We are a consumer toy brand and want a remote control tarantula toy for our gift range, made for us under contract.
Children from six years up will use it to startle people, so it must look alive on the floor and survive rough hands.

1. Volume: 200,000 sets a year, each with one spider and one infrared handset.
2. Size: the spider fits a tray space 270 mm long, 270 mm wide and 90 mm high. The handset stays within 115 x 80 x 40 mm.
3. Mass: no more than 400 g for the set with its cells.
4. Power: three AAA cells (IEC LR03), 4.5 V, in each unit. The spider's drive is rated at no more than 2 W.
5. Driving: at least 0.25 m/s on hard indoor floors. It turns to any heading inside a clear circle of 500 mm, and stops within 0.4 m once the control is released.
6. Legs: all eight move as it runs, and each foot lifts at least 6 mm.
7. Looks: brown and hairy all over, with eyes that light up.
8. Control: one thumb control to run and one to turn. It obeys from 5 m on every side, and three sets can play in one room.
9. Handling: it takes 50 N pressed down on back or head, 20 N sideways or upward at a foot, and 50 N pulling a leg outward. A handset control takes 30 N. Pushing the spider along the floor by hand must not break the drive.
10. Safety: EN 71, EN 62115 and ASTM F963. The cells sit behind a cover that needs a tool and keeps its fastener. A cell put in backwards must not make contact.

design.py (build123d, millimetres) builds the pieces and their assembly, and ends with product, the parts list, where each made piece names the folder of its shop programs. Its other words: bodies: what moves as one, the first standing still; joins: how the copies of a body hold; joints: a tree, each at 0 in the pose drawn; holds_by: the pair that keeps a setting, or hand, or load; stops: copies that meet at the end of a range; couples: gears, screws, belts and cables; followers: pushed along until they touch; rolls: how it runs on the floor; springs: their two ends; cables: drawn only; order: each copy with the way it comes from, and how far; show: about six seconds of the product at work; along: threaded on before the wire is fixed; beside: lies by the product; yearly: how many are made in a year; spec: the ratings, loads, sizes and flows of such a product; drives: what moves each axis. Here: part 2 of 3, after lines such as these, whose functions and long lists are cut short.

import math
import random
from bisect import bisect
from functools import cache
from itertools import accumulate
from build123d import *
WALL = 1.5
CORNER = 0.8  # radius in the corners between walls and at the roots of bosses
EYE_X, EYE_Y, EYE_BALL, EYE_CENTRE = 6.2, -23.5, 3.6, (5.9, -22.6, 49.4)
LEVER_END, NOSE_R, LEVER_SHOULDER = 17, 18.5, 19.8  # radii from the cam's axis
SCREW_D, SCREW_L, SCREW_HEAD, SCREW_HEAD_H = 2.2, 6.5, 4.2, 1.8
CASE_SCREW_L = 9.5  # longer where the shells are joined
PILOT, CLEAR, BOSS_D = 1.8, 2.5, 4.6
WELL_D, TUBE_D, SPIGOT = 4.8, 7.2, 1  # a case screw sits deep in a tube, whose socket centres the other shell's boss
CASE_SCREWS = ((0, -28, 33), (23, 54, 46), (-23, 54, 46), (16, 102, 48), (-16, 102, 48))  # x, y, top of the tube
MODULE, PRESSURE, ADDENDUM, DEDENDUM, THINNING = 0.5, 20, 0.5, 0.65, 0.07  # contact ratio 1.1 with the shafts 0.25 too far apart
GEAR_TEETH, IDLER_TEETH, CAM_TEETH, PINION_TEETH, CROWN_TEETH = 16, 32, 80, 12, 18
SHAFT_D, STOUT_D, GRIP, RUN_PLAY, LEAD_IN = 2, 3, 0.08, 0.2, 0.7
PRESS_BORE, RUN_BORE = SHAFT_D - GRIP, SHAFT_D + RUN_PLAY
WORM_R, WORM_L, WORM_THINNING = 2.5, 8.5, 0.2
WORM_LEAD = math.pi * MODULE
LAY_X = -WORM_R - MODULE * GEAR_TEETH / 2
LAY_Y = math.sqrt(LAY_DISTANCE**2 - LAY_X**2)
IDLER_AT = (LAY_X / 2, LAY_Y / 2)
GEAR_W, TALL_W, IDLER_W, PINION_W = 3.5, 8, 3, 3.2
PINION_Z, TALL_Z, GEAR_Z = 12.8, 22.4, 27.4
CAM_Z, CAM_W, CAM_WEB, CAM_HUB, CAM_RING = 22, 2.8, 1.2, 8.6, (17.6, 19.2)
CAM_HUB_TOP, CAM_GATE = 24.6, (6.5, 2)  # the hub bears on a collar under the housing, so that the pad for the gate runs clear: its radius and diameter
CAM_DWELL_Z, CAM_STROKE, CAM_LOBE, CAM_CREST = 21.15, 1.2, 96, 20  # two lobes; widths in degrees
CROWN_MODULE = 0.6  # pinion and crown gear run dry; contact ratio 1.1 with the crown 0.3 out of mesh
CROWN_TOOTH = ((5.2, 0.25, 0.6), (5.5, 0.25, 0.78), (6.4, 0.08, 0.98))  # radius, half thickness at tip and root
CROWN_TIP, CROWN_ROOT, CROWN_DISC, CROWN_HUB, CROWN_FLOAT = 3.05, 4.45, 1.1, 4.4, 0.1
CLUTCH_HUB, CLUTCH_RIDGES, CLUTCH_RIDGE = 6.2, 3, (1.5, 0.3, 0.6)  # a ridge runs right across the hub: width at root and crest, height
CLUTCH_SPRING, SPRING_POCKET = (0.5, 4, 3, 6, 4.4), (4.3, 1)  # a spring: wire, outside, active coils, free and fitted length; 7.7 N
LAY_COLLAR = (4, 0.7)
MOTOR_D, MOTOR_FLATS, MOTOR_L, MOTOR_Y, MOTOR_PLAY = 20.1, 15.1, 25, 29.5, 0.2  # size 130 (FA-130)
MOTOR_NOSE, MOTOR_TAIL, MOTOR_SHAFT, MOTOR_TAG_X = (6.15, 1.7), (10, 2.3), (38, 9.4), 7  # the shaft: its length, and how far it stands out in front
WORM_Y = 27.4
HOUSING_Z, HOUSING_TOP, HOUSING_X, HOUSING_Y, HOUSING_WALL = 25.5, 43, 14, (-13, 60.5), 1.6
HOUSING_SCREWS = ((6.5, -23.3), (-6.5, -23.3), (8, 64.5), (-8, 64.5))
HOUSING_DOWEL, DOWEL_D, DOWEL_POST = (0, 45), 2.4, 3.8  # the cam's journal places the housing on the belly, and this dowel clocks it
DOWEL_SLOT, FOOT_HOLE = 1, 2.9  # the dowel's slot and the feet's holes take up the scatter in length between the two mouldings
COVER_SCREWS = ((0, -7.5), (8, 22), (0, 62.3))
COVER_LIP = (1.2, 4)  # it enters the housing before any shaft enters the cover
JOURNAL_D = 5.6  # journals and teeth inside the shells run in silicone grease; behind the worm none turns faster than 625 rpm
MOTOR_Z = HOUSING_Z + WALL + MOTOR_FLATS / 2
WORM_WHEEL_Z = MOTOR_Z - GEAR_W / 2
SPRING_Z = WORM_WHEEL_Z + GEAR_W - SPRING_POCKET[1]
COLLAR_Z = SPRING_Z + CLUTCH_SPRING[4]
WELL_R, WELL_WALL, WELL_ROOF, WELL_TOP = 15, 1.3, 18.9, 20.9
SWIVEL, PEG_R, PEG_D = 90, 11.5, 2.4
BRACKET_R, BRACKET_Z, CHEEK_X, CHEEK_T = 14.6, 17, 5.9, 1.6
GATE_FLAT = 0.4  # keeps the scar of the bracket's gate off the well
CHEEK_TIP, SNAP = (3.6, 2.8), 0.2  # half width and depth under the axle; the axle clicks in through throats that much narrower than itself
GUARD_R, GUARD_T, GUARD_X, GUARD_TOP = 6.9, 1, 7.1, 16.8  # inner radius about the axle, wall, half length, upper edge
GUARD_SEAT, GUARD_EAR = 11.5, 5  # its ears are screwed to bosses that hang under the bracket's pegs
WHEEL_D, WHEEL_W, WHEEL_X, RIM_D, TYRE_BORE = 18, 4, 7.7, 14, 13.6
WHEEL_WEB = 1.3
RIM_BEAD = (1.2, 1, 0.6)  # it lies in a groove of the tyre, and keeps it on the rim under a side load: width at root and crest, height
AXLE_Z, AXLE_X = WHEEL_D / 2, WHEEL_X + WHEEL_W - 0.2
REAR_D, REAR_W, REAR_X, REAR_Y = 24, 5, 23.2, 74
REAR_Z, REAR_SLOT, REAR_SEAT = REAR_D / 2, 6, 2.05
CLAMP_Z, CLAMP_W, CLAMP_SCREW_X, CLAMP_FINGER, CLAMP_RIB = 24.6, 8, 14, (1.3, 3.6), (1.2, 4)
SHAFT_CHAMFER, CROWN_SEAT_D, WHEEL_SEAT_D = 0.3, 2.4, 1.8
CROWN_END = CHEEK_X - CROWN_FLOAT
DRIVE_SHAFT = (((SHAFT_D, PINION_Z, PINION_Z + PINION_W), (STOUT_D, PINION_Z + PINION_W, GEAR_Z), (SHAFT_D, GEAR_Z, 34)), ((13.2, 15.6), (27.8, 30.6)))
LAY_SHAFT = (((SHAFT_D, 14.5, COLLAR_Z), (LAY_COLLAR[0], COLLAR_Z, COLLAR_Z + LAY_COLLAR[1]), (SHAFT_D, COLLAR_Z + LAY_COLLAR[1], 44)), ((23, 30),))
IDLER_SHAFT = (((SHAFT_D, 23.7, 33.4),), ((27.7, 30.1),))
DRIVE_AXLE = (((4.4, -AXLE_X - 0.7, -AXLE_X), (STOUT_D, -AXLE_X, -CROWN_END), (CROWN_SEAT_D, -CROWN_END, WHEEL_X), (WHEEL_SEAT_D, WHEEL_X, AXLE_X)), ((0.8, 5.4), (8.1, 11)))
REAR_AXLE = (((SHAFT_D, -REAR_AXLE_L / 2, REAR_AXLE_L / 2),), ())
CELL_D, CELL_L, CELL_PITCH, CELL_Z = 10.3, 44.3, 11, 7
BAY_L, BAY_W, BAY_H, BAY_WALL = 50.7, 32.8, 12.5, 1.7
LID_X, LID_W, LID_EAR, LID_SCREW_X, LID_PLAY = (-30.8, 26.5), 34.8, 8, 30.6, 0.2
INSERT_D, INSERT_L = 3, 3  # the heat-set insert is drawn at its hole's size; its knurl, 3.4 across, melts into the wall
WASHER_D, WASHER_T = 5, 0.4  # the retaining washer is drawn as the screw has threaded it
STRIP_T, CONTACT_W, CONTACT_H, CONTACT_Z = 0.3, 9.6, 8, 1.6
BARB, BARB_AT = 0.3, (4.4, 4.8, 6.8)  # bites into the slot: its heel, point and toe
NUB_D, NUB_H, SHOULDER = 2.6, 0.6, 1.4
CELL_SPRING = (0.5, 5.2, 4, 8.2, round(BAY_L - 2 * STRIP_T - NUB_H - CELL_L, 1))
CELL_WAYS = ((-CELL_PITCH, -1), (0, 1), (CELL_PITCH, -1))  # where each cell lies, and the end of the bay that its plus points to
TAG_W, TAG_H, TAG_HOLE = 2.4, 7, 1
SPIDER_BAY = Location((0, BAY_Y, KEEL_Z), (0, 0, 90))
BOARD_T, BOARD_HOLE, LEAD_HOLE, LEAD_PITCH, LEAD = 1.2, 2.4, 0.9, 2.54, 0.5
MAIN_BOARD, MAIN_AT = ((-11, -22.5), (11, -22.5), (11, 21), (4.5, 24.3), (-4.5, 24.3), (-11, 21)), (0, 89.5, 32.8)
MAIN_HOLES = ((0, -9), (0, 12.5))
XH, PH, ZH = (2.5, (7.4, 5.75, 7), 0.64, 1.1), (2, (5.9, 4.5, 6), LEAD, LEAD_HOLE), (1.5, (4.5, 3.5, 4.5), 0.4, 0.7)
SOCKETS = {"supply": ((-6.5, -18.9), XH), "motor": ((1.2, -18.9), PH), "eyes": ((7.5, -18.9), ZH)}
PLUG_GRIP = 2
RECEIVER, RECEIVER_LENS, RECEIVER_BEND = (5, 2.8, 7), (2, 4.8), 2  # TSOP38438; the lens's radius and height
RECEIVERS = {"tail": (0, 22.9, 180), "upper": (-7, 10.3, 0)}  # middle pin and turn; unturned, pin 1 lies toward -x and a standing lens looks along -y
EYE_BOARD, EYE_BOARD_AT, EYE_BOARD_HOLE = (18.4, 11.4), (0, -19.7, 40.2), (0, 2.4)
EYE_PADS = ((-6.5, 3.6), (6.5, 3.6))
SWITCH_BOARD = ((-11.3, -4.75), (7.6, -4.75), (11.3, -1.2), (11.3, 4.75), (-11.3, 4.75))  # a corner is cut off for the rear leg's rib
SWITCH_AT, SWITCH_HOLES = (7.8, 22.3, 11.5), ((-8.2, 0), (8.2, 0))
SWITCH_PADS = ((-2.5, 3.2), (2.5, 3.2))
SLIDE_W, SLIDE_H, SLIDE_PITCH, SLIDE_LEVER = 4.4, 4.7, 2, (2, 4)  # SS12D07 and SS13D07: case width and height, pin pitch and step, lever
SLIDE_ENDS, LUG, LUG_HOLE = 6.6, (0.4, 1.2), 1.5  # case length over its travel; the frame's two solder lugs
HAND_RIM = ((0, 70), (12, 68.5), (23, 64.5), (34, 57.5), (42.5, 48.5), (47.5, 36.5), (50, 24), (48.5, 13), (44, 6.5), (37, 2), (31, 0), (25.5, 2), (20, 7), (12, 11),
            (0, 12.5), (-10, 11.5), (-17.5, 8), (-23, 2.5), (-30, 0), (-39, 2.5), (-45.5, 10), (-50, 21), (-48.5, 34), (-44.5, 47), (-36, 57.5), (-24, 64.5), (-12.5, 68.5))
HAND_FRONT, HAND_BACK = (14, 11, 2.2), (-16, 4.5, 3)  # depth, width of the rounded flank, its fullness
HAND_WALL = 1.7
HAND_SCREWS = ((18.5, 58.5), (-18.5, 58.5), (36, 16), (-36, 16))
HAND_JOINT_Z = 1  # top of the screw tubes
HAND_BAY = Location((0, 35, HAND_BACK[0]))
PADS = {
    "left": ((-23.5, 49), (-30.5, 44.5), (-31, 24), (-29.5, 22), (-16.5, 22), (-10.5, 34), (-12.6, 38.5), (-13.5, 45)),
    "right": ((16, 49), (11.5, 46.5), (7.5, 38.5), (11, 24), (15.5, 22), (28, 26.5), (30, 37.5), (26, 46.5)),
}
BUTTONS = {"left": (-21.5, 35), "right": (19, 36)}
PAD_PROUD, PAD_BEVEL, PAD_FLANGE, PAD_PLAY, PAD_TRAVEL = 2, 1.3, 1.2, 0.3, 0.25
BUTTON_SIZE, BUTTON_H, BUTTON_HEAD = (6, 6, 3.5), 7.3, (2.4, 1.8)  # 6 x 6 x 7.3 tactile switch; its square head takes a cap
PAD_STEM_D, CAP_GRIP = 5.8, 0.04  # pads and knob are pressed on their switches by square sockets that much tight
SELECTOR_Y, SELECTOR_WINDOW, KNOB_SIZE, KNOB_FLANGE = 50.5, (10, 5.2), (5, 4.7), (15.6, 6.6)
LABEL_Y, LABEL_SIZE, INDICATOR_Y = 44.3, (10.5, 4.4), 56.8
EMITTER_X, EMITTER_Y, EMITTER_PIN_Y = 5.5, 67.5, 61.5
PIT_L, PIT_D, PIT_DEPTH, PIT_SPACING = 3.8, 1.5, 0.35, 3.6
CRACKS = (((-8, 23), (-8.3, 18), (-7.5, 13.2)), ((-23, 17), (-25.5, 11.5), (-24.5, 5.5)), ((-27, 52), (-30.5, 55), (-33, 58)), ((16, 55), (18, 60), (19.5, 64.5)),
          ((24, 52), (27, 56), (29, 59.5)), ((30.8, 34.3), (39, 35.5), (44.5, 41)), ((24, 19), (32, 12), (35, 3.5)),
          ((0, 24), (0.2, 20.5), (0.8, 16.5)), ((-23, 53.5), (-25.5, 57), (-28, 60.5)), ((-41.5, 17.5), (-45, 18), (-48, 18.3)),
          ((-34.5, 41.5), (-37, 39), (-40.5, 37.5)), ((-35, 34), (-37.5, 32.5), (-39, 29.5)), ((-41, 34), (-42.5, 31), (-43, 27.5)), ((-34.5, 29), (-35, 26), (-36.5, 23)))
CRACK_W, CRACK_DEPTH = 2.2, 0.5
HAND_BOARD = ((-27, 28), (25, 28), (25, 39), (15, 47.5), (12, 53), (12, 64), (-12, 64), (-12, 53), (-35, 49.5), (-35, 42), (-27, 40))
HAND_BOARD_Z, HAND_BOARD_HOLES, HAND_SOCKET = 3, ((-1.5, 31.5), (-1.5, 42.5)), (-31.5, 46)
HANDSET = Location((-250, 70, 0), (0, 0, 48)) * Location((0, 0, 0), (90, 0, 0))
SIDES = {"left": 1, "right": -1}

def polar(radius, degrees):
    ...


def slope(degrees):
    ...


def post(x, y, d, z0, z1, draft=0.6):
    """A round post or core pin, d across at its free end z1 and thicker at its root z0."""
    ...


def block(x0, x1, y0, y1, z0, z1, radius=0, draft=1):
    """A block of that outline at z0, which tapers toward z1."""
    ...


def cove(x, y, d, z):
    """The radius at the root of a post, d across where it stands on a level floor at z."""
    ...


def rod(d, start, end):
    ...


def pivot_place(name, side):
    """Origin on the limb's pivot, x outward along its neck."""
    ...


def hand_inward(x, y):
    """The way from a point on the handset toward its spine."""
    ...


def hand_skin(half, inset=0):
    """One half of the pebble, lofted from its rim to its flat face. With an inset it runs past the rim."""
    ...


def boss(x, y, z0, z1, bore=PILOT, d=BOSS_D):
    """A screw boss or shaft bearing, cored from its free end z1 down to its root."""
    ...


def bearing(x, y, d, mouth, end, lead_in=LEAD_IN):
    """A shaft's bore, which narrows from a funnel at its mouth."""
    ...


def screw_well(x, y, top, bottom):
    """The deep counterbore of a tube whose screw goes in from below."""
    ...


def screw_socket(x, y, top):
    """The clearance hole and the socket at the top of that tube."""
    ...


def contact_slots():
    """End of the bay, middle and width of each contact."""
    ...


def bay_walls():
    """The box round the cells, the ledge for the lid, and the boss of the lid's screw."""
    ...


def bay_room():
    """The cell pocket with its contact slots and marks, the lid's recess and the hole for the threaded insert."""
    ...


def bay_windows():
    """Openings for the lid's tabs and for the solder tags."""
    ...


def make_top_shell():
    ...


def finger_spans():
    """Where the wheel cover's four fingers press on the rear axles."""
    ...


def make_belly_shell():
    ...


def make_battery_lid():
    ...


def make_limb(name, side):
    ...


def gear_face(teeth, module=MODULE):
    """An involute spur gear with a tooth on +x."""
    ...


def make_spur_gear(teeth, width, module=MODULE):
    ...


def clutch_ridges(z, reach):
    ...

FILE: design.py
def make_tall_pinion():
    top = WORM_WHEEL_Z - TALL_Z
    with BuildPart() as pinion:
        extrude(gear_face(GEAR_TEETH), TALL_W, dir=(0, 0, 1))
        add(post(0, 0, CLUTCH_HUB, TALL_W, top, 3))
        Hole(PRESS_BORE / 2)
        relief = post(0, 0, RUN_BORE + 0.3, TALL_W - 0.5, top, -3)  # only the toothed length grips the shaft
        add([clutch_ridges(top, CLUTCH_HUB), relief, bearing(0, 0, RUN_BORE, top, top - 0.7, 0.7)], mode=Mode.SUBTRACT)
    return pinion.part


def make_worm_wheel():
    """It runs loose on the lay shaft, and drives through the ridges on its underside."""
    with BuildPart() as wheel:
        extrude(gear_face(GEAR_TEETH), GEAR_W, dir=(0, 0, 1))
        add(clutch_ridges(0, CLUTCH_HUB / 2))
        add(post(0, 0, SPRING_POCKET[0], GEAR_W, GEAR_W - SPRING_POCKET[1], 3), mode=Mode.SUBTRACT)
        Hole(RUN_BORE / 2)
    return wheel.part


def make_spring(spring):
    wire, outside, _, _, fitted = spring
    with BuildPart() as coil:
        Cylinder(outside / 2, fitted, align=(Align.CENTER, Align.CENTER, Align.MIN))
        Hole(outside / 2 - wire)
    return coil.part


def make_cam_gear():
    inner, outer = CAM_RING
    foot, crest, low = NOSE_R * math.sin(math.radians(CAM_LOBE / 2)), NOSE_R * math.sin(math.radians(CAM_CREST / 2)), CAM_DWELL_Z - CAM_STROKE
    with BuildPart() as cam:
        with BuildSketch(Plane.XZ):  # the track that presses the levers down, with a lobe on +y and on -y
            with BuildLine():
                Polyline((foot, CAM_DWELL_Z), (outer + 1, CAM_DWELL_Z), (outer + 1, CAM_Z), (-outer - 1, CAM_Z), (-outer - 1, CAM_DWELL_Z), (-foot, CAM_DWELL_Z))
                for s in (1, -1):
                    Bezier((s * foot, CAM_DWELL_Z), (s * (foot - 3), CAM_DWELL_Z), (s * (crest + 3), low), (s * crest, low))
                Line((crest, low), (-crest, low))
            make_face()
        extrude(amount=outer + 1, both=True)
        add(post(0, 0, 2 * outer, 0, CAM_Z, 0) - post(0, 0, 2 * inner, 0, CAM_Z, 0), mode=Mode.INTERSECT)
        extrude(gear_face(CAM_TEETH).translate((0, 0, CAM_Z)), CAM_W, dir=(0, 0, 1))
        add(post(0, 0, 2 * inner + 0.6, CAM_Z + CAM_W, CAM_Z + CAM_WEB, 1), mode=Mode.SUBTRACT)
        add([post(0, 0, CAM_HUB, CAM_Z, CAM_HUB_TOP, 0), post(0, 0, CAM_HUB, CAM_Z, WELL_TOP + 0.15, 0), post(CAM_GATE[0], 0, CAM_GATE[1], CAM_Z, CAM_Z + CAM_W, 3)])
        add(post(0, 0, JOURNAL_D + 0.15, WELL_ROOF, HOUSING_Z), mode=Mode.SUBTRACT)
    return cam.part


def make_crown_gear():
    """Its axis is z, and the pinion's axis crosses it at z = 0."""
    tooth = Solid.make_loft([Wire.make_polygon([(r, -tip, CROWN_TIP), (r, tip, CROWN_TIP), (r, root, CROWN_ROOT), (r, -root, CROWN_ROOT)]) for r, tip, root in CROWN_TOOTH], True)
    with BuildPart() as crown:
        with BuildSketch(Plane.XY.offset(CROWN_ROOT)):
            Circle(CROWN_TOOTH[-1][0] + 0.15)
        extrude(amount=CROWN_DISC)
        with PolarLocations(0, CROWN_TEETH):
            add(tooth)
        add([post(0, 0, CROWN_HUB, CROWN_ROOT, -CROWN_END), post(0, 0, CROWN_HUB + 0.4, CROWN_ROOT, CROWN_END, 0)])
        Hole((CROWN_SEAT_D - GRIP) / 2)
        add([post(0, 0, CROWN_SEAT_D + 0.1, -CROWN_END, 0), Solid.make_cone(CROWN_SEAT_D / 2 + 0.05, CROWN_SEAT_D / 2 - 0.1, 0.6)], mode=Mode.SUBTRACT)  # the hub's tail passes the knurl freely
    return crown.part


def make_worm():
    """One start, right-handed; the thread's crest crosses +x at z = 0."""
    tip, root = WORM_R + ADDENDUM, WORM_R - DEDENDUM
    gap = lambda radius: (WORM_LEAD / 2 + WORM_THINNING) / 2 + (radius - WORM_R) * slope(PRESSURE)
    section = Face(Wire.make_polygon([(r, 0, WORM_LEAD / 2 + s * gap(r)) for r, s in ((root, -1), (tip + 0.1, -1), (tip + 0.1, 1), (root, 1))]))
    groove = Solid.sweep(section, Edge.make_helix(WORM_LEAD, WORM_LEAD, WORM_R), is_frenet=True)
    with BuildPart() as worm:
        with BuildSketch(Plane.XZ):
            Polygon((PRESS_BORE / 2, 0), (root + 0.3, 0), (tip, 0.8), (tip, WORM_L - 0.8), (root + 0.3, WORM_L), (PRESS_BORE / 2, WORM_L), align=None)
        revolve(axis=Axis.Z)
        for k in range(-2, math.ceil(WORM_L / WORM_LEAD)):
            add(groove.rotate(Axis.Z, 90).translate((0, 0, (k + 0.25) * WORM_LEAD)), mode=Mode.SUBTRACT)
    return worm.part


def shaft_profile(shaft):
    """Radius and height from end to end; an end that is no head has a chamfer."""
    steps, cut = shaft[0], SHAFT_CHAMFER
    side = [(d / 2, z) for d, start, end in steps for z in (start, end)]
    (r0, z0), (r1, z1) = side[0], side[-1]
    foot = [(r0, z0)] if steps[0][0] > STOUT_D else [(r0 - cut, z0), (r0, z0 + cut)]
    return [(0, z0), *foot, *side[1:-1], (r1, z1 - cut), (r1 - cut, z1), (0, z1)]


def make_shaft(shaft):
    with BuildPart() as pin:
        with BuildSketch(Plane.XZ):
            Polygon(*shaft_profile(shaft), align=None)
        revolve(axis=Axis.Z)
    return pin.part


# ---- Gear housing ----
def housing_room():
    """The room for gears and motor, with a radius wherever floor, walls and bulkhead meet."""
    (front, rear), floor, inner, rib_top = HOUSING_Y, HOUSING_Z + WALL, HOUSING_X - HOUSING_WALL, HOUSING_TOP - COVER_LIP[1] - 0.3
    bulkhead = block(-HOUSING_X, HOUSING_X, MOTOR_Y - WALL, MOTOR_Y, floor, rib_top, 0, 0.6)  # it holds the motor's nose
    tail = [block(s * 2.4, s * 3.9, MOTOR_Y + MOTOR_L + MOTOR_TAIL[1] + MOTOR_PLAY, rear, floor, rib_top, 0, 0.6) for s in (1, -1)]  # the shaft's tail passes between them
    cradle = [block(s * (MOTOR_D + MOTOR_PLAY) / 2, s * HOUSING_X, MOTOR_Y + y - 0.7, MOTOR_Y + y + 0.7, floor, rib_top, 0, 0.6) for s in (1, -1) for y in (5, MOTOR_L - 5)]
    room = block(-inner, inner, front + HOUSING_WALL, rear - HOUSING_WALL, floor, HOUSING_TOP, 1.4, -0.6) - bulkhead
    corners = [edge for edge in room.edges() if edge.bounding_box().min.Z < floor + 0.1 and (edge.bounding_box().size.Z < 0.1 or edge.bounding_box().max.Z < rib_top + 0.1)]
    return room.fillet(CORNER, corners).cut(*tail, *cradle)


def make_gear_housing():
    (front, rear), floor, nose, idler_foot = HOUSING_Y, HOUSING_Z + WALL, (MOTOR_NOSE[0] + MOTOR_PLAY) / 2, IDLER_SHAFT[0][0][1]
    with BuildPart() as housing:
        with BuildSketch(Plane.XY.offset(HOUSING_Z)):
            with Locations((0, (front + rear) / 2)):
                RectangleRounded(2 * HOUSING_X, rear - front, 3)
            for x, y in HOUSING_SCREWS:  # feet
                with Locations((x, y - math.copysign(6, y))):
                    SlotCenterToCenter(12, 6, rotation=90)
            with Locations((0, rear)):
                RectangleRounded(2 * HOUSING_SCREWS[2][0], 10, 1)
        extrude(amount=WALL)
        add(block(-HOUSING_X, HOUSING_X, front, rear, floor, HOUSING_TOP, 3, 0.6))
        add(housing_room(), mode=Mode.SUBTRACT)
        add([boss(x, y, floor, HOUSING_TOP) for x, y in COVER_SCREWS] + [post(*IDLER_AT, BOSS_D, idler_foot, GEAR_Z - 0.15, 0), post(0, 0, CAM_HUB, HOUSING_Z, CAM_HUB_TOP + 0.1)])
        add([cove(x, y, BOSS_D + 2 * (HOUSING_TOP - floor) * slope(0.6), floor) for x, y in COVER_SCREWS[:2]])
        with BuildSketch(Plane.XZ.offset(-MOTOR_Y - 0.1)):
            with Locations((0, MOTOR_Z)):
                Circle(nose)
            Polygon((-nose, MOTOR_Z), (nose, MOTOR_Z), (nose + 0.3, HOUSING_TOP), (-nose - 0.3, HOUSING_TOP), align=None)
        extrude(amount=1.8, mode=Mode.SUBTRACT)
        for spots, d in (([(0, 0)], JOURNAL_D + 0.05), ([(LAY_X, LAY_Y)], MODULE * GEAR_TEETH + 1.5), (HOUSING_SCREWS, FOOT_HOLE)):
            add([post(x, y, d, CAM_HUB_TOP, floor + CORNER + 0.1, 0) for x, y in spots], mode=Mode.SUBTRACT)
        with BuildSketch(Plane.XY.offset(HOUSING_Z)):
            with Locations(HOUSING_DOWEL):
                SlotCenterToCenter(DOWEL_SLOT, DOWEL_D + 0.1, rotation=90)
        extrude(amount=WALL, mode=Mode.SUBTRACT)
        add(bearing(*IDLER_AT, RUN_BORE, GEAR_Z - 0.15, idler_foot, 0.4), mode=Mode.SUBTRACT)
    return housing.part


def make_gear_cover():
    (front, rear), (thick, deep), motor_top = HOUSING_Y, COVER_LIP, MOTOR_Z + MOTOR_FLATS / 2
    mouths = ((0, 0, GEAR_Z + GEAR_W + 0.2), (*IDLER_AT, GEAR_Z + IDLER_W + 0.2), (LAY_X, LAY_Y, COLLAR_Z + LAY_COLLAR[1] + 0.2))
    inside = lambda less, z0, z1, draft: block(less - HOUSING_X, HOUSING_X - less, front + less, rear - less, z0, z1, 3 - less, draft)
    with BuildPart() as cover:
        with BuildSketch(Plane.XY.offset(HOUSING_TOP)):
            with Locations((0, (front + rear) / 2)):
                RectangleRounded(2 * HOUSING_X - 0.3, rear - front - 0.3, 2.85)
            with Locations(COVER_SCREWS[2]):
                Circle(3)
        extrude(amount=WALL)
        add(inside(HOUSING_WALL, HOUSING_TOP, HOUSING_TOP - deep, 5) - inside(HOUSING_WALL + thick, HOUSING_TOP, HOUSING_TOP - deep, 0))  # the tapered lip that locates it
        add([block(-6, 6, MOTOR_Y + y - 0.6, MOTOR_Y + y + 0.6, HOUSING_TOP, motor_top + MOTOR_PLAY, 0, 3) for y in (5, MOTOR_L - 5)])  # they keep the motor down
        add([post(x, y, BOSS_D, HOUSING_TOP, z) for x, y, z in mouths])
        add([bearing(x, y, RUN_BORE, z, HOUSING_TOP + WALL) for x, y, z in mouths], mode=Mode.SUBTRACT)
        with Locations(*[(x, y, HOUSING_TOP + WALL) for x, y in COVER_SCREWS]):
            Hole(CLEAR / 2, WALL)
        with Locations(*[(s * MOTOR_TAG_X, rear, HOUSING_TOP + WALL) for s in (1, -1)]):  # notches for the motor's leads, open so that the cover comes off past their plug
            Box(3, 2 * (rear - MOTOR_Y - MOTOR_L), 2 * (WALL + deep) + 1, mode=Mode.SUBTRACT)
    return cover.part


# ---- Swivel and wheels ----
def cheek_journals():
    return (1, CROWN_SEAT_D), (-1, STOUT_D)


def make_swivel_bracket():
    top, (half, depth) = WELL_ROOF - 0.5, CHEEK_TIP
    foot = AXLE_Z - depth
    with BuildPart() as bracket:
        with BuildSketch(Plane.XY.offset(BRACKET_Z)):
            Circle(BRACKET_R)
            Rectangle(2 * BRACKET_R + 1, 2 * (BRACKET_R - GATE_FLAT), mode=Mode.INTERSECT)
            with GridLocations(2 * WHEEL_X + WHEEL_W + 0.2, 0, 2, 1):  # the wheels reach up through it
                RectangleRounded(WHEEL_W + 0.6, 10, 0.5, mode=Mode.SUBTRACT)
        extrude(amount=top - BRACKET_Z)
        for s, d in cheek_journals():  # cheeks, each with an open seat over a lead-in
            throat, plane = (d - SNAP) / 2, Plane.YZ.offset(s * (CHEEK_X + CHEEK_T / 2))
            side = [(6.5, BRACKET_Z), (half, foot + 1), (half - 0.8, foot), (throat + LEAD_IN, foot), (throat, foot + 2 * LEAD_IN), (throat, AXLE_Z)]
            outline = Face(Wire.make_polygon([plane.from_local_coords((*p, -CHEEK_T)) for p in side + [(-y, z) for y, z in side[::-1]]]))
            cheek = Solid.extrude(outline, (2 * CHEEK_T, 0, 0)) & block(s * CHEEK_X, s * (CHEEK_X + CHEEK_T - 0.2), -8, 8, AXLE_Z, BRACKET_Z, 0, -0.55).fuse(
                block(s * CHEEK_X, s * (CHEEK_X + CHEEK_T - 0.2), -8, 8, AXLE_Z, foot, 0, 5))
            add(cheek - rod(d + RUN_PLAY, (0, 0, AXLE_Z), (s * BRACKET_R, 0, AXLE_Z)))
        add([post(0, 0, 6.4, PINION_Z + PINION_W + 0.1, WELL_ROOF, 0), *[post(0, s * PEG_R, PEG_D, top, WELL_ROOF + 1.3, 0) for s in (1, -1)]])
        add([boss(0, s * PEG_R, BRACKET_Z, GUARD_SEAT) for s in (1, -1)])  # for the guard's screws
        add(bearing(0, 0, STOUT_D + RUN_PLAY, PINION_Z + PINION_W + 0.1, WELL_ROOF, 0.3), mode=Mode.SUBTRACT)
    return bracket.part


def make_gear_guard():
    """A trough that closes round crown gear and pinion from below. Wheels and cheeks close its ends."""
    inner, outer, foot, lean = GUARD_R, GUARD_R + GUARD_T, GUARD_SEAT - WALL, 0.08
    with BuildPart() as guard:
        with BuildSketch(Plane.YZ):
            with BuildLine():
                ThreePointArc((-outer, AXLE_Z), (0, AXLE_Z - outer), (outer, AXLE_Z))
                ThreePointArc((-inner, AXLE_Z), (0, AXLE_Z - inner), (inner, AXLE_Z))
                for s in (1, -1):
                    Polyline((s * outer, AXLE_Z), (s * outer, foot), (s * (outer - lean), GUARD_TOP), (s * (inner + lean), GUARD_TOP), (s * inner, AXLE_Z))
            make_face()
        extrude(amount=GUARD_X, both=True)
        for s in (1, -1):  # ears
            add([block(-GUARD_EAR / 2, GUARD_EAR / 2, s * (outer - GUARD_T / 2), s * PEG_R, foot, GUARD_SEAT, 0, 0), post(0, s * PEG_R, GUARD_EAR, foot, GUARD_SEAT, 0)])
        add([post(0, s * PEG_R, CLEAR, foot - 1, GUARD_SEAT + 1, 0) for s in (1, -1)], mode=Mode.SUBTRACT)
    return guard.part


def rim_bead(radius):
    """The bead's section, round the middle of a rim or bore of that radius."""
    root, crest, height = RIM_BEAD
    side = [(radius, root / 2), (radius + height, crest / 2)]
    return [(r, WHEEL_W / 2 - z) for r, z in side] + [(r, WHEEL_W / 2 + z) for r, z in side[::-1]]


def make_front_wheel(free):
    """The free wheel has a running bore, and a hub that keeps its tyre off the bracket. The web is on the outer side, with a recess for the axle's head."""
    rim, bore, web = RIM_D / 2, (STOUT_D + RUN_PLAY if free else WHEEL_SEAT_D - GRIP) / 2, WHEEL_W - WHEEL_WEB
    hub = [(bore, 0), (bore + 0.2, -0.2), (bore + 1, -0.2), (bore + 1.2, 0)] if free else [(bore, 0.15), (bore + 0.15, 0)]
    with BuildPart() as wheel:
        with BuildSketch(Plane.XZ):
            Polygon(*hub, (bore + 1.4, 0), (bore + 1.5, web), (rim - 1.2, web), (rim - 1.1, 0), (rim, 0), *rim_bead(rim), (rim, WHEEL_W),
                    (bore + 1.2, WHEEL_W), (bore + 0.9, WHEEL_W - 0.3), (bore, WHEEL_W - 0.3), align=None)
        revolve(axis=Axis.Z)
    return wheel.part


def make_tyre():
    with BuildPart() as tyre:
        Cylinder(WHEEL_D / 2, WHEEL_W, align=(Align.CENTER, Align.CENTER, Align.MIN))
        fillet(tyre.edges().filter_by(GeomType.CIRCLE), 1.2)
        Hole(TYRE_BORE / 2)
        with BuildSketch(Plane.XZ):
            Polygon(*rim_bead(TYRE_BORE / 2), align=None)
        revolve(axis=Axis.Z, mode=Mode.SUBTRACT)
    return tyre.part


def make_rear_wheel():
    crown, half, hub, bore = REAR_D / 2 - REAR_W / 2, REAR_W / 2, REAR_SLOT / 2 - 0.15, RUN_BORE / 2
    with BuildPart() as wheel:
        with BuildSketch(Plane.XZ):
            with BuildLine():
                ThreePointArc((crown, half), (REAR_D / 2, 0), (crown, -half))
                for s in (1, -1):
                    Polyline((crown, s * half), (crown - 0.3, s * 0.8), (2.6, s * 0.8), (2.4, s * hub), (bore, s * hub), (bore, 0))
            make_face()
        revolve(axis=Axis.Z)
    return wheel.part


def make_wheel_cover():
    reach = max(x for span in finger_spans() for x in span) + 0.4
    with BuildPart() as cover:
        with BuildSketch(Plane.XY.offset(CLAMP_Z)):
            RectangleRounded(2 * reach, CLAMP_W, 1)
            with GridLocations(2 * CLAMP_SCREW_X, 0, 2, 1):
                Circle(CLEAR / 2, mode=Mode.SUBTRACT)
        extrude(amount=WALL)
        add([block(x0, x1, -CLAMP_FINGER[1] / 2, CLAMP_FINGER[1] / 2, REAR_Z + SHAFT_D / 2, CLAMP_Z, 0, -0.6) for x0, x1 in finger_spans()])
        with BuildSketch(Plane.XY.offset(CLAMP_Z + WALL)):
            with GridLocations(0, CLAMP_W - CLAMP_RIB[0] - 0.4, 1, 2):
                Rectangle(2 * reach - 2, CLAMP_RIB[0])
        extrude(amount=CLAMP_RIB[1], taper=0.6)
    return cover.part


# ---- Cell contacts: x across, y from the lid to the roof, the nubs toward +z ----
def contact_blank(cells):
    """The plate: one cell wide with a solder tag, or two wide."""
    width = CONTACT_W + (cells - 1) * CELL_PITCH
    half = [(width / 2, 0), *[(width / 2 + out, y) for out, y in zip((0, BARB, 0), BARB_AT)], (width / 2, CONTACT_H)]
    if cells == 1:
        half += [(TAG_W / 2, CONTACT_H), (TAG_W / 2, CONTACT_H + TAG_H)]
    return half + [(-x, y) for x, y in half[::-1]]


def nub_places(cells):
    return [(x, CELL_Z - CONTACT_Z) for x, _ in pin_row(0, 0, cells, CELL_PITCH)]


def make_contact(cells):
    """A nub meets a cell's plus, or centres the spring that meets its minus."""
    with BuildPart() as contact:
        with BuildSketch() as plate:
            Polygon(*contact_blank(cells), align=None)
            fillet(plate.vertices(), 0.4)
            if cells == 1:
                with Locations((0, CONTACT_H + TAG_H - TAG_W / 2)):
                    Circle(TAG_HOLE / 2, mode=Mode.SUBTRACT)
        extrude(amount=STRIP_T)
        for z, mode in ((STRIP_T, Mode.ADD), (0, Mode.SUBTRACT)):
            with Locations(*[(x, y, z) for x, y in nub_places(cells)]):
                Cone(NUB_D / 2 + NUB_H, NUB_D / 2, NUB_H, align=(Align.CENTER, Align.CENTER, Align.MIN), mode=mode)
    return contact.part


# ---- Boards ----
def pin_row(x, y, count, pitch):
    return [(x + (k - (count - 1) / 2) * pitch, y) for k in range(count)]


def lug_row(x, y, ways):
    return pin_row(x, y, 2, (ways - 1) * SLIDE_PITCH + SLIDE_ENDS - LUG[0])


def receiver_pins(name):
    """Output, ground and supply."""
    x, y, turn = RECEIVERS[name]
    return [(x + polar(u, turn)[0], y + polar(u, turn)[1]) for u in (-LEAD_PITCH, 0, LEAD_PITCH)]


def socket_pins(at, series):
    return pin_row(*at, 2, series[0])


def rectangle(size):
    return [(sx * size[0] / 2, sy * size[1] / 2) for sx, sy in ((-1, -1), (1, -1), (1, 1), (-1, 1))]


EYE_LAMPS = [(s * EYE_X, EYE_Y - EYE_BOARD_AT[1]) for s in SIDES.values()]
# A board: outline, screw holes, lead holes.
BOARDS = {
    "main": (MAIN_BOARD, MAIN_HOLES, [p for name in RECEIVERS for p in receiver_pins(name)]),
    "eye": (rectangle(EYE_BOARD), [EYE_BOARD_HOLE], [*(p for at in EYE_LAMPS for p in pin_row(*at, 2, LEAD_PITCH)), *EYE_PADS]),
    "switch": (SWITCH_BOARD, SWITCH_HOLES, [*pin_row(0, 0, 3, SLIDE_PITCH), *SWITCH_PADS]),
    "handset": (HAND_BOARD, HAND_BOARD_HOLES, [*pin_row(0, SELECTOR_Y, 4, SLIDE_PITCH), *pin_row(0, INDICATOR_Y, 2, LEAD_PITCH),
                                               *(p for s in (1, -1) for p in pin_row(s * EMITTER_X, EMITTER_PIN_Y, 2, LEAD_PITCH)), *socket_pins(HAND_SOCKET, PH)]),
}
LUGS = {"switch": lug_row(0, 0, 2), "handset": lug_row(0, SELECTOR_Y, 3)}
BOARD_CORNER = 1


def make_board(name):
    outline, screws, leads = BOARDS[name]
    sockets = [(socket_pins(at, series), series[3]) for at, series in SOCKETS.values() if name == "main"]
    with BuildPart() as board:
        with BuildSketch() as plate:
            Polygon(*outline, align=None)
            fillet(plate.vertices(), BOARD_CORNER)
            for spots, d in ((screws, BOARD_HOLE), (leads, LEAD_HOLE), (LUGS.get(name), LUG_HOLE), *sockets):
                if spots:
                    with Locations(*spots):
                        Circle(d / 2, mode=Mode.SUBTRACT)
        extrude(amount=BOARD_T)
    return board.part


# ---- Handset ----
HAND_INSIDE = HAND_FRONT[0] - HAND_WALL
HAND_BOARD_TOP = HAND_BOARD_Z + BOARD_T
FLANGE_T, FLANGE_GAP = 1.2, 0.3  # pads and knob are captive under the face, with a gap so that it never holds a switch down

FLANGE_Z = HAND_INSIDE - FLANGE_GAP - FLANGE_T


def pad_face(name, grow, z, corner=1):
    """A pad's outline, larger all round by grow."""
    face = Face(Wire.make_polygon([(x, y, z) for x, y in PADS[name]]).offset_2d(grow, Kind.INTERSECTION) if grow else Wire.make_polygon([(x, y, z) for x, y in PADS[name]]))
    return face.fillet_2d(corner + max(grow, -0.6), face.vertices())


def hand_surface(x, y):
    """The point of the handset's face over x, y, and its normal."""
    return max(hand_face_skin().find_intersection_points(Axis((x, y, 0), (0, 0, 1))), key=lambda hit: hit[0].Z)


@cache
def hand_face_skin():
    return hand_skin(HAND_FRONT)


def crack_lines():
    return [Edge.make_spline([Vector(x, y) for x, y in crack]) for crack in CRACKS]


def cracks():
    """Grooves that run out over the flanks of the stone."""
    grooves, radius = [], CRACK_W**2 / (8 * CRACK_DEPTH) + CRACK_DEPTH / 2
    for line in crack_lines():
        hits = [hand_surface(*tuple(line @ (k / 8))[:2]) for k in range(9)]
        centres = [point + normal * (radius - CRACK_DEPTH * share) for (point, normal), share in zip(hits, (-0.5, 0.5, 0.9, 1, 1, 1, 1, 0.7, -0.5))]
        ways = [centres[min(k + 1, 8)] - centres[max(k - 1, 0)] for k in range(9)]
        grooves.append(Solid.make_loft([Wire.make_circle(radius, Plane(centre, x_dir=way.cross(normal).cross(way), z_dir=way)) for centre, way, (_, normal) in zip(centres, ways, hits)]))
    return grooves


def pits():
    """Small oblong dents, scattered over the face clear of its fittings."""
    chance, spots = random.Random(3), []
    inner = [(p.X, p.Y) for p in (Vector(x, y) + hand_inward(x, y) * 3 for x, y in HAND_RIM)]
    field = Face(Wire.make_polygon(inner)).cut(*[pad_face(name, 2.2, 0) for name in PADS], Face.make_rect(14.5, 21, Plane((0, SELECTOR_Y - 0.3, 0))))
    seams = [tuple(line @ (k / 10))[:2] for line in crack_lines() for k in range(11)]
    for _ in range(8000):
        spot = chance.uniform(-50, 50), chance.uniform(0, 70)
        if all(math.dist(spot, other) > PIT_SPACING for other in spots) and all(math.dist(spot, other) > 2.9 for other in seams) and field.is_inside(spot):
            spots.append(spot)
    arc = Edge.make_three_point_arc((-PIT_L / 2, 0, 0), (0, 0, PIT_D / 2), (PIT_L / 2, 0, 0))
    spindle, dents = Solid.revolve(Face(Wire([arc, Edge.make_line(arc @ 1, arc @ 0)])), 360, Axis.X), []
    for x, y in spots:
        point, normal = hand_surface(x, y)
        lie = Vector(*polar(1, chance.gauss(0, 15) if abs(x) < 9 else chance.uniform(0, 180)))
        dents.append(Plane(point + normal * (PIT_D / 2 - PIT_DEPTH * chance.uniform(0.6, 1)), x_dir=normal.cross(lie).cross(normal), z_dir=normal) * spindle)
    return dents


def emitter_holes():
    return [rod(3.2, (x, EMITTER_Y, 0), (x, EMITTER_Y + 6, 0)) + rod(4.1, (x, EMITTER_Y - 0.1, 0), (x, EMITTER_Y + 1.05, 0)) for x in (EMITTER_X, -EMITTER_X)]


def make_handset_front():
    face = HAND_FRONT[0]
    bosses = [boss(x, y, face, HAND_JOINT_Z - SPIGOT) for x, y in HAND_SCREWS] + [boss(x, y, face, HAND_BOARD_TOP) for x, y in HAND_BOARD_HOLES]
    with BuildPart() as front:
        add(hand_skin(HAND_FRONT))
        add(cracks(), mode=Mode.SUBTRACT)
        add(pits(), mode=Mode.SUBTRACT)
        add(hand_skin(HAND_FRONT, HAND_WALL), mode=Mode.SUBTRACT)
        add((Compound(bosses) & hand_skin(HAND_FRONT, HAND_WALL / 2)).solids())
        extrude([pad_face(name, PAD_PLAY, face + 1) for name in PADS], 4, dir=(0, 0, -1), mode=Mode.SUBTRACT)
        with BuildSketch(Plane.XY.offset(face + 1)):
            with Locations((0, SELECTOR_Y)):
                RectangleRounded(*SELECTOR_WINDOW, 0.5)
            with Locations((0, INDICATOR_Y)):
                Circle(1.65)
        extrude(amount=-4, mode=Mode.SUBTRACT)
        with BuildSketch(Plane.XY.offset(face)):  # the field for the channel letters
            with Locations((0, LABEL_Y)):
                RectangleRounded(*LABEL_SIZE, 0.4)
        extrude(amount=-0.3, mode=Mode.SUBTRACT)
        add(emitter_holes(), mode=Mode.SUBTRACT)
    return front.part


def hand_hollows():
    return [HAND_BAY * bay_room(), *[screw_well(x, y, HAND_JOINT_Z, HAND_BACK[0] - 1) for x, y in HAND_SCREWS]]


def make_handset_back():
    back, roof, room = HAND_BACK[0], HAND_BACK[0] + BAY_H + WALL, hand_skin(HAND_BACK, HAND_WALL)
    tubes = [post(x, y, TUBE_D, back, HAND_JOINT_Z) for x, y in HAND_SCREWS]
    tubes += [block(x - 0.6, x + 0.6, EMITTER_Y - 3.1, EMITTER_Y - 0.1, 1.5, back, 0, -0.6) + block(x - 0.55, x + 0.55, EMITTER_Y - 1, EMITTER_Y + 3, -2.3, back, 0, -0.6)
              for x in (EMITTER_X, -EMITTER_X)]  # ribs behind the emitters take a knock off their leads
    within = hand_skin(HAND_BACK, HAND_WALL / 2).fuse(block(-50, 50, 0, 70, -1, 2 * HAND_JOINT_Z, 0, 0))
    with BuildPart() as shell:
        add(hand_skin(HAND_BACK))
        add(room.fillet(2 * CORNER, room.faces().sort_by(Axis.Z)[0].edges()), mode=Mode.SUBTRACT)
        add((Compound(tubes) & within).solids())
        add(HAND_BAY * bay_walls())
        add([cove(x, y, TUBE_D + 2 * (HAND_JOINT_Z - back - HAND_WALL) * slope(0.6), back + HAND_WALL) for x, y in HAND_SCREWS])
        add([post(x, y, 2.4, roof - 1, HAND_BOARD_Z) for x, y in BUTTONS.values()])  # they back the board under each button
        add(hand_hollows(), mode=Mode.SUBTRACT)
        add([*emitter_holes(), *[screw_socket(x, y, HAND_JOINT_Z) for x, y in HAND_SCREWS], *[HAND_BAY * window for window in bay_windows()]], mode=Mode.SUBTRACT)
    return shell.part


def make_pad(name):
    top, under, (head, head_height) = HAND_FRONT[0] + PAD_PROUD, FLANGE_Z, BUTTON_HEAD
    shoulder = HAND_BOARD_TOP + BUTTON_H - head_height
    with BuildPart() as pad:
        extrude(pad_face(name, PAD_FLANGE, under), FLANGE_T, dir=(0, 0, 1))
        loft([pad_face(name, 0.05, under + FLANGE_T), pad_face(name, 0, top - PAD_BEVEL), pad_face(name, -1.4 * PAD_BEVEL, top)], ruled=True)
        loft([pad_face(name, -1.3, under), pad_face(name, -1.4, top - 2.2), pad_face(name, -2.4, top - WALL)], ruled=True, mode=Mode.SUBTRACT)
        add(post(*BUTTONS[name], PAD_STEM_D, top - 1, shoulder, 1))
        with BuildSketch(Plane.XY.offset(shoulder)):  # the socket that keys it to the switch's plunger
            with Locations(BUTTONS[name]):
                Rectangle(head - CAP_GRIP, head - CAP_GRIP)
        extrude(amount=head_height + 0.3, mode=Mode.SUBTRACT)
        add(post(*BUTTONS[name], 2, shoulder, top - WALL, 1), mode=Mode.SUBTRACT)
    return pad.part


def make_knob():
    under, top = FLANGE_Z, HAND_FRONT[0] + 1
    with BuildPart() as knob:
        with BuildSketch(Plane.XY.offset(under)):
            RectangleRounded(*KNOB_FLANGE, 0.5)
        extrude(amount=FLANGE_T)
        with BuildSketch(Plane.XY.offset(under + FLANGE_T)):
            RectangleRounded(*KNOB_SIZE, 0.5)
        extrude(amount=top - under - FLANGE_T, taper=1)
        with Locations((0, 0, top)), GridLocations(0.9, 0, 5, 1):  # ribs for the fingertip
            Cylinder(0.25, KNOB_SIZE[1] - 1, rotation=(90, 0, 0))
        with BuildSketch(Plane.XY.offset(under)):
            Rectangle(SLIDE_LEVER[0] - CAP_GRIP, SLIDE_LEVER[0] - CAP_GRIP)
        extrude(amount=HAND_BOARD_TOP + SLIDE_H + SLIDE_LEVER[1] - under, mode=Mode.SUBTRACT)
    return knob.part


# ---- Bought parts, to their sizes ----
UP = (Align.CENTER, Align.CENTER, Align.MIN)
DOWN = (Align.CENTER, Align.CENTER, Align.MAX)


def make_screw(d, length, head, height, point):
    with BuildPart() as screw:
        with BuildSketch(Plane.XZ):
            Polygon((0, -length), (point[0], -length), (d / 2, point[1] - length), (d / 2, 0), (head / 2, 0), (head / 2, height / 2), (head / 3, height), (0, height), align=None)
        revolve(axis=Axis.Z)
        with Locations((0, 0, height)):
            for turn in (0, 90):
                Box(0.55 * head, 0.5, 2, rotation=(0, 0, turn), mode=Mode.SUBTRACT)
    return screw.part


def make_ring(bore, d, length, align):
    with BuildPart() as ring:
        Cylinder(d / 2, length, align=align)
        Hole(bore / 2)
    return ring.part


def make_cell():
    with BuildPart() as cell:
        Cylinder(CELL_D / 2, CELL_L - 1.2, align=UP)
        chamfer(cell.edges().filter_by(GeomType.CIRCLE), 0.4)
        Cylinder(1.85, CELL_L, align=UP)
    return cell.part


def make_motor():
    """The shaft leaves the front face, z = 0, along +z."""
    with BuildPart() as motor:
        Cylinder(MOTOR_D / 2, MOTOR_L, align=DOWN)
        Box(MOTOR_D, MOTOR_FLATS, MOTOR_L, align=DOWN, mode=Mode.INTERSECT)
        fillet(motor.edges().group_by(Axis.Z)[-1], 1)  # the drawn can's edge
        Cylinder(MOTOR_NOSE[0] / 2, MOTOR_NOSE[1], align=UP)
        with Locations((0, 0, -MOTOR_L)):
            Cylinder(MOTOR_TAIL[0] / 2, MOTOR_TAIL[1], align=DOWN)
            with GridLocations(2 * MOTOR_TAG_X, 0, 2, 1):
                Box(1.6, 0.4, 2.2, align=DOWN)
        Hole(SHAFT_D / 2 + 0.02)
    return motor.part


def make_motor_shaft():
    with BuildPart() as shaft:
        with Locations((0, 0, MOTOR_SHAFT[1])):
            Cylinder(SHAFT_D / 2, MOTOR_SHAFT[0], align=DOWN)
    return shaft.part


def make_lamp(leads, bent=0):
    """A 3 mm lamp with its flange on z = 0. Its leads may be bent toward -y at their ends."""
    with BuildPart() as lamp:
        Cylinder(1.9, 1, align=UP)
        Cylinder(1.5, 5.2, align=UP)
        fillet(lamp.edges().sort_by(Axis.Z)[-1], 1.45)
        with GridLocations(LEAD_PITCH, 0, 2, 1):
            Box(LEAD, LEAD, leads + LEAD / 2 * bool(bent), align=DOWN)
            if bent:
                with Locations((0, -bent / 2, -leads)):
                    Box(LEAD, bent, LEAD)
    return lamp.part


def make_receiver(lying):
    """It stands with its lens toward -y, or lies on its back with its leads bent down."""
    depth, (lens, lens_z) = RECEIVER[1], RECEIVER_LENS
    body = Location((0, RECEIVER_BEND, depth / 2), (-90, 0, 0)) if lying else Location()
    with BuildPart() as receiver:
        with Locations(body):
            Box(*RECEIVER, align=UP)
            Box(5.6, 0.8, 0.6, align=UP)  # the shoulders of its leads
            with Locations((0, -depth / 2, lens_z)):
                Sphere(lens)
            with GridLocations(LEAD_PITCH, 0, 3, 1):
                Box(LEAD, LEAD, RECEIVER_BEND + LEAD / 2 if lying else 2.5, align=DOWN)
        if lying:
            with Locations((0, 0, depth / 2)), GridLocations(LEAD_PITCH, 0, 3, 1):
                Box(LEAD, LEAD, depth / 2 + 2.5, align=DOWN)
    return receiver.part


def make_slide_case(ways):
    travel, lever = (ways - 1) * SLIDE_PITCH, SLIDE_LEVER[0]
    with BuildPart() as case:
        Box(travel + SLIDE_ENDS, SLIDE_W, SLIDE_H, align=UP)
        with Locations((0, 0, 2)):
            Box(travel + 3, 3, 2, align=UP, mode=Mode.SUBTRACT)
            Box(travel + lever, lever + 0.1, SLIDE_H, align=UP, mode=Mode.SUBTRACT)
        with GridLocations(SLIDE_PITCH, 0, ways + 1, 1):
            Box(LEAD, LEAD, 2.5, align=DOWN)
        with Locations(*lug_row(0, 0, ways)):
            Box(*LUG, 2.5, align=DOWN)
    return case.part


def make_slider():
    with BuildPart() as slider:
        with Locations((0, 0, 2.03)):
            Box(3, 2.9, 1.94, align=UP)
            Box(SLIDE_LEVER[0], SLIDE_LEVER[0], SLIDE_H + SLIDE_LEVER[1] - 2.03, align=UP)
    return slider.part


def make_button_case():
    with BuildPart() as case:
        Box(*BUTTON_SIZE, align=UP)
        with Locations((0, 0, 2 - PAD_TRAVEL)):
            Box(4.6, 4.6, 1 + PAD_TRAVEL, align=UP, mode=Mode.SUBTRACT)
            Cylinder(1.8, BUTTON_H, align=UP, mode=Mode.SUBTRACT)
    return case.part


def make_plunger():
    head, head_height = BUTTON_HEAD
    with BuildPart() as plunger:
        with Locations((0, 0, 2)):
            Box(4.5, 4.5, 1, align=UP)
            Cylinder(1.75, BUTTON_H - head_height - 2, align=UP)
            Box(head, head, BUTTON_H - 2, align=UP)
        chamfer(plunger.edges().group_by(Axis.Z)[-1], 0.3)
    return plunger.part


def make_socket(series):
    pitch, (length, width, height), pin, _ = series
    with BuildPart() as socket:
        Box(length, width, height, align=UP)
        with Locations((0, 0, 1.5)):
            Box(length - 1, width - 1, height, align=UP, mode=Mode.SUBTRACT)
        with Locations((0, width / 2, 2.5)):  # keyway
            Box(1.4, 2, height, align=UP, mode=Mode.SUBTRACT)
        with GridLocations(pitch, 0, 2, 1):
            Box(pin, pin, 2.5, align=DOWN)
    return socket.part


def make_plug(series):
    length, width, height = series[1]
    with BuildPart() as plug:
        with Locations((0, 0, 1.5)):
            Box(length - 1, width - 1, height - 1.5, align=UP)
        with Locations((0, width / 2 - 0.5, 3)):  # key
            Box(1.2, 1, height - 3, align=UP)
        with Locations((0, 0, height)):
            Box(length - 0.1, width, PLUG_GRIP, align=UP)
    return plug.part


# ---- Where things stand ----
def mesh_turn(driver_at, driver_teeth, driver_turn, at, teeth):
    """How far a gear is turned so that its teeth fall between its neighbour's."""
    line = math.degrees(math.atan2(at[1] - driver_at[1], at[0] - driver_at[0]))
    return line + 180 + 180 / teeth - (driver_turn - line) * driver_teeth / teeth


def upright(x, y, z, turn=0):
    return Location((x, y, z), (0, 0, turn))


def upside_down(x, y, z):
    return Location((x, y, z), (180, 0, 0))


def crosswise(x, y, z, way=1):
    """A piece's z along +x or -x, and its x upward."""
    return Location(Plane((x, y, z), x_dir=(0, 0, 1), z_dir=(way, 0, 0)))


LAY_TURN = mesh_turn((0, 0), CAM_TEETH, 0, (LAY_X, LAY_Y), GEAR_TEETH)
IDLER_TURN = mesh_turn((LAY_X, LAY_Y), GEAR_TEETH, LAY_TURN, IDLER_AT, IDLER_TEETH)
DRIVE_TURN = mesh_turn(IDLER_AT, IDLER_TEETH, IDLER_TURN, (0, 0), GEAR_TEETH)
WORM_TURN = 180 - 360 * (WORM_Y - LAY_Y) / WORM_LEAD + GEAR_TEETH * LAY_TURN
MOTOR = Location(Plane((0, MOTOR_Y, MOTOR_Z), x_dir=(-1, 0, 0), z_dir=(0, -1, 0)))
MAIN, EYES, SWITCH, HAND = Location(MAIN_AT), Location(EYE_BOARD_AT), Location(SWITCH_AT), HANDSET * Location((0, 0, HAND_BOARD_Z))
CONNECTORS = {**{name: (MAIN * upright(*at, BOARD_T), series) for name, (at, series) in SOCKETS.items()}, "handset": (HAND * upside_down(*HAND_SOCKET, 0), PH)}
BAYS = (SPIDER_BAY, HANDSET * HAND_BAY)
CONTACTS = {cells: [bay * Location(Plane((s * BAY_L / 2, y, CONTACT_Z), x_dir=(0, -s, 0), z_dir=(-s, 0, 0)))
                    for bay in BAYS for s, y, w in contact_slots() if (w > CONTACT_W) == (cells > 1)] for cells in (1, 2)}
CELL_SPRINGS = [bay * crosswise(plus * (STRIP_T - BAY_L / 2), y, CELL_Z, plus) for bay in BAYS for y, plus in CELL_WAYS]
CELLS = [place * upright(0, 0, CELL_SPRING[4]) for place in CELL_SPRINGS]
CLUTCH = upright(LAY_X, LAY_Y, SPRING_Z)
SCREWS = {
    "Case screw": [upside_down(x, y, top - SPIGOT - WALL) for x, y, top in CASE_SCREWS],
    "Housing screw": [upright(x, y, HOUSING_Z + WALL) for x, y in HOUSING_SCREWS],
    "Cover screw": [upright(x, y, HOUSING_TOP + WALL) for x, y in COVER_SCREWS] + [upright(s * CLAMP_SCREW_X, REAR_Y, CLAMP_Z + WALL) for s in SIDES.values()],
    "Board screw": [*[MAIN * upright(x, y, BOARD_T) for x, y in MAIN_HOLES], *[SWITCH * upright(x, y, BOARD_T) for x, y in SWITCH_HOLES],
                    EYES * upside_down(*EYE_BOARD_HOLE, 0), *[HAND * upside_down(x, y, 0) for x, y in HAND_BOARD_HOLES]],
    "Guard screw": [upside_down(0, s * PEG_R, GUARD_SEAT - WALL) for s in SIDES.values()],
    "Handset screw": [HANDSET * upside_down(x, y, HAND_JOINT_Z - SPIGOT - WALL) for x, y in HAND_SCREWS],
}

if __name__ == "__main__":
    screw, case_screw = (make_screw(SCREW_D, length, SCREW_HEAD, SCREW_HEAD_H, (0.2, 1.76)) for length in (SCREW_L, CASE_SCREW_L))
    lid_screw = make_screw(2, 5, 4, 1.6, (0.75, 0.25))
    tyre, rear_wheel, rear_axle = make_tyre(), make_rear_wheel(), make_shaft(REAR_AXLE)
    lid, cell, end_contact, bridge, cell_spring = make_battery_lid(), make_cell(), make_contact(1), make_contact(2), make_spring(CELL_SPRING)
    insert, washer = make_ring(2, INSERT_D, INSERT_L, DOWN), make_ring(2, WASHER_D, WASHER_T, UP)
    slider, button, plunger, socket, plug = make_slider(), make_button_case(), make_plunger(), make_socket(PH), make_plug(PH)
    eye, emitter = make_lamp(2), make_lamp(EMITTER_Y - EMITTER_PIN_Y, HAND_BOARD_TOP + 1)
    assembly = Compound(children=[
        make_belly_shell(),  # Belly shell-1
        make_top_shell(),  # Top shell-1
        pivot_place("front", 1) * make_limb("front", 1),  # Left front leg-1
        pivot_place("second", 1) * make_limb("second", 1),  # Left second leg-1
        pivot_place("third", 1) * make_limb("third", 1),  # Left third leg-1
        pivot_place("rear", 1) * make_limb("rear", 1),  # Left rear leg-1
        pivot_place("palp", 1) * make_limb("palp", 1),  # Left pedipalp-1
        pivot_place("front", -1) * make_limb("front", -1),  # Right front leg-1
        pivot_place("second", -1) * make_limb("second", -1),  # Right second leg-1
        pivot_place("third", -1) * make_limb("third", -1),  # Right third leg-1
        pivot_place("rear", -1) * make_limb("rear", -1),  # Right rear leg-1
        pivot_place("palp", -1) * make_limb("palp", -1),  # Right pedipalp-1
        make_gear_housing(),  # Gear housing-1
        make_gear_cover(),  # Gear cover-1
        MOTOR * make_motor(),  # Motor-1
        MOTOR * make_motor_shaft(),  # Motor shaft-1
        MOTOR * upright(0, 0, MOTOR_Y - WORM_Y, WORM_TURN) * make_worm(),  # Worm-1
        upright(LAY_X, LAY_Y, 0) * make_shaft(LAY_SHAFT),  # Lay shaft-1
        CLUTCH * make_spring(CLUTCH_SPRING),  # Clutch spring-1
        upright(LAY_X, LAY_Y, WORM_WHEEL_Z, LAY_TURN) * make_worm_wheel(),  # Worm wheel-1
        upright(LAY_X, LAY_Y, TALL_Z, LAY_TURN) * make_tall_pinion(),  # Tall pinion-1
        make_cam_gear(),  # Cam gear-1
        upright(*IDLER_AT, 0) * make_shaft(IDLER_SHAFT),  # Idler shaft-1
        upright(*IDLER_AT, GEAR_Z, IDLER_TURN) * make_spur_gear(IDLER_TEETH, IDLER_W),  # Idler gear-1
        make_shaft(DRIVE_SHAFT),  # Drive shaft-1
        upright(0, 0, GEAR_Z, DRIVE_TURN) * make_spur_gear(GEAR_TEETH, GEAR_W),  # Drive gear-1
        upright(0, 0, PINION_Z, 180 / PINION_TEETH) * make_spur_gear(PINION_TEETH, PINION_W, CROWN_MODULE),  # Drive pinion-1
        make_swivel_bracket(),  # Swivel bracket-1
        make_gear_guard(),  # Gear guard-1
        crosswise(0, 0, AXLE_Z) * make_shaft(DRIVE_AXLE),  # Drive axle-1
        crosswise(0, 0, AXLE_Z) * make_crown_gear(),  # Crown gear-1
        crosswise(WHEEL_X, 0, AXLE_Z) * make_front_wheel(free=False),  # Drive wheel-1
        crosswise(-WHEEL_X, 0, AXLE_Z, -1) * make_front_wheel(free=True),  # Free wheel-1
        *[crosswise(s * WHEEL_X, 0, AXLE_Z, s) * tyre for s in SIDES.values()],  # Tyre
        *[crosswise(s * REAR_X, REAR_Y, REAR_Z, s) * rear_wheel for s in SIDES.values()],  # Rear wheel
        *[crosswise(s * REAR_X, REAR_Y, REAR_Z, s) * rear_axle for s in SIDES.values()],  # Rear axle
        upright(0, REAR_Y, 0) * make_wheel_cover(),  # Wheel cover-1
        MAIN * make_board("main"),  # Main board-1
        MAIN * upright(*RECEIVERS["tail"][:2], BOARD_T, RECEIVERS["tail"][2]) * make_receiver(lying=False),  # Infrared receiver-1
        MAIN * upright(*RECEIVERS["upper"][:2], BOARD_T, RECEIVERS["upper"][2]) * make_receiver(lying=True),  # Upper infrared receiver-1
        CONNECTORS["supply"][0] * make_socket(XH),  # Supply socket-1
        CONNECTORS["supply"][0] * make_plug(XH),  # Supply plug-1
        CONNECTORS["eyes"][0] * make_socket(ZH),  # Eye socket-1
        CONNECTORS["eyes"][0] * make_plug(ZH),  # Eye plug-1
        *[CONNECTORS[name][0] * socket for name in ("motor", "handset")],  # Socket
        *[CONNECTORS[name][0] * plug for name in ("motor", "handset")],  # Plug
        EYES * make_board("eye"),  # Eye board-1
        *[EYES * upright(*at, BOARD_T) * eye for at in EYE_LAMPS],  # Eye LED
        SWITCH * make_board("switch"),  # Switch board-1
        SWITCH * upside_down(0, 0, 0) * make_slide_case(2),  # Power switch-1
        SWITCH * upside_down(SLIDE_PITCH / 2, 0, 0) * slider,  # Power slider-1
        BAYS[0] * lid,  # Battery lid-1
        HANDSET * make_handset_front(),  # Handset front-1
        HANDSET * make_handset_back(),  # Handset back-1
        BAYS[1] * lid,  # Handset lid-1
        HANDSET * make_pad("left"),  # Forward pad-1
        HANDSET * make_pad("right"),  # Turn pad-1
        HANDSET * upright(SLIDE_PITCH, SELECTOR_Y, 0) * make_knob(),  # Channel knob-1
        HAND * make_board("handset"),  # Handset board-1
        HAND * upright(0, SELECTOR_Y, BOARD_T) * make_slide_case(3),  # Channel switch-1
        HAND * upright(SLIDE_PITCH, SELECTOR_Y, BOARD_T) * slider,  # Channel slider-1
        *[HAND * upright(*at, BOARD_T) * button for at in BUTTONS.values()],  # Push switch
        *[HAND * upright(*at, BOARD_T) * plunger for at in BUTTONS.values()],  # Push switch plunger
        HANDSET * upright(0, INDICATOR_Y, HAND_INSIDE - 2) * make_lamp(HAND_INSIDE - 2 - HAND_BOARD_Z + 1),  # Indicator LED-1
        *[HANDSET * Location((s * EMITTER_X, EMITTER_Y, 0), (-90, 0, 0)) * emitter for s in SIDES.values()],  # Infrared LED
        *[place * end_contact for place in CONTACTS[1]],  # End contact
        *[place * bridge for place in CONTACTS[2]],  # Bridge contact
        *[place * cell_spring for place in CELL_SPRINGS],  # Cell spring
        *[place * cell for place in CELLS],  # Cell
        *[bay * upside_down(LID_SCREW_X, 0, 2 * WALL + WASHER_T) * insert for bay in BAYS],  # Lid insert
        *[bay * upright(LID_SCREW_X, 0, 2 * WALL) * washer for bay in BAYS],  # Lid washer
        *[bay * upside_down(LID_SCREW_X, 0, 1.7) * lid_screw for bay in BAYS],  # Lid screw
        *[place * case_screw for place in SCREWS["Case screw"]],  # Case screw
        *[place * screw for place in SCREWS["Housing screw"]],  # Housing screw
        *[place * screw for place in SCREWS["Cover screw"]],  # Cover screw
        *[place * screw for place in SCREWS["Board screw"]],  # Board screw
        *[place * screw for place in SCREWS["Guard screw"]],  # Guard screw
        *[place * case_screw for place in SCREWS["Handset screw"]],  # Handset screw
    ])


# ---- The product ----
def spot(place, x, y, z):
    return [round(v, 3) for v in (place * Location((x, y, z))).position]


def way(place, x, y, z):
    return [round(a - b, 4) for a, b in zip((place * Location((x, y, z))).position, place.position)]


def copies(name, *numbers):
    return [f"{name}-{n}" for n in numbers]


def made(material, finish, *names, folder=None, **words):
    return {name: {"folder": folder or name.lower().replace(" ", "_"), "material": material, "finish": finish, **words} for name in names}


def unit(bought, *parts):
    return {name: {"bought": bought, "material": material, "finish": finish, "grams": grams} for name, material, finish, grams in parts}


def put(names, toward, travel):
    return {"put": [names] if isinstance(names, str) else names, "from": toward, "travel": travel}


def group(name, first, *steps):
    return {"group": name, "steps": [{"put": [first] if isinstance(first, str) else first}, *steps]}


def wire(colour, *corners):
    """A lead that runs straight from corner to corner, and rounds each of them."""
    points = [Vector(corner) for corner in corners]
    ways = [(b - a).normalized() for a, b in zip(points, points[1:])]
    through = [(points[0], ways[0])]
    for corner, before, after in zip(points[1:], ways, ways[1:]):
        half = before.get_angle(after) / 2
        back, inward = WIRE_BEND * slope(half), WIRE_BEND * slope(half) * slope(half / 2)
        through += [(corner - before * back, before), (corner + (after - before).normalized() * inward, (before + after).normalized()), (corner + after * back, after)]
    through.append((points[-1], ways[-1]))
    return {"d": WIRE_D, "finish": f"{colour} plastic", "through": [["frame", *([round(v, 3) for v in vector] for vector in pair)] for pair in through]}


def tag(bay, end):
    """The solder tag of a bay's plus (end -1) or minus (end 1) contact."""
    return spot(bay, end * (BAY_L / 2 - STRIP_T / 2), end * CELL_PITCH, CONTACT_Z + CONTACT_H + TAG_H - (TAG_W - TAG_HOLE) / 2)
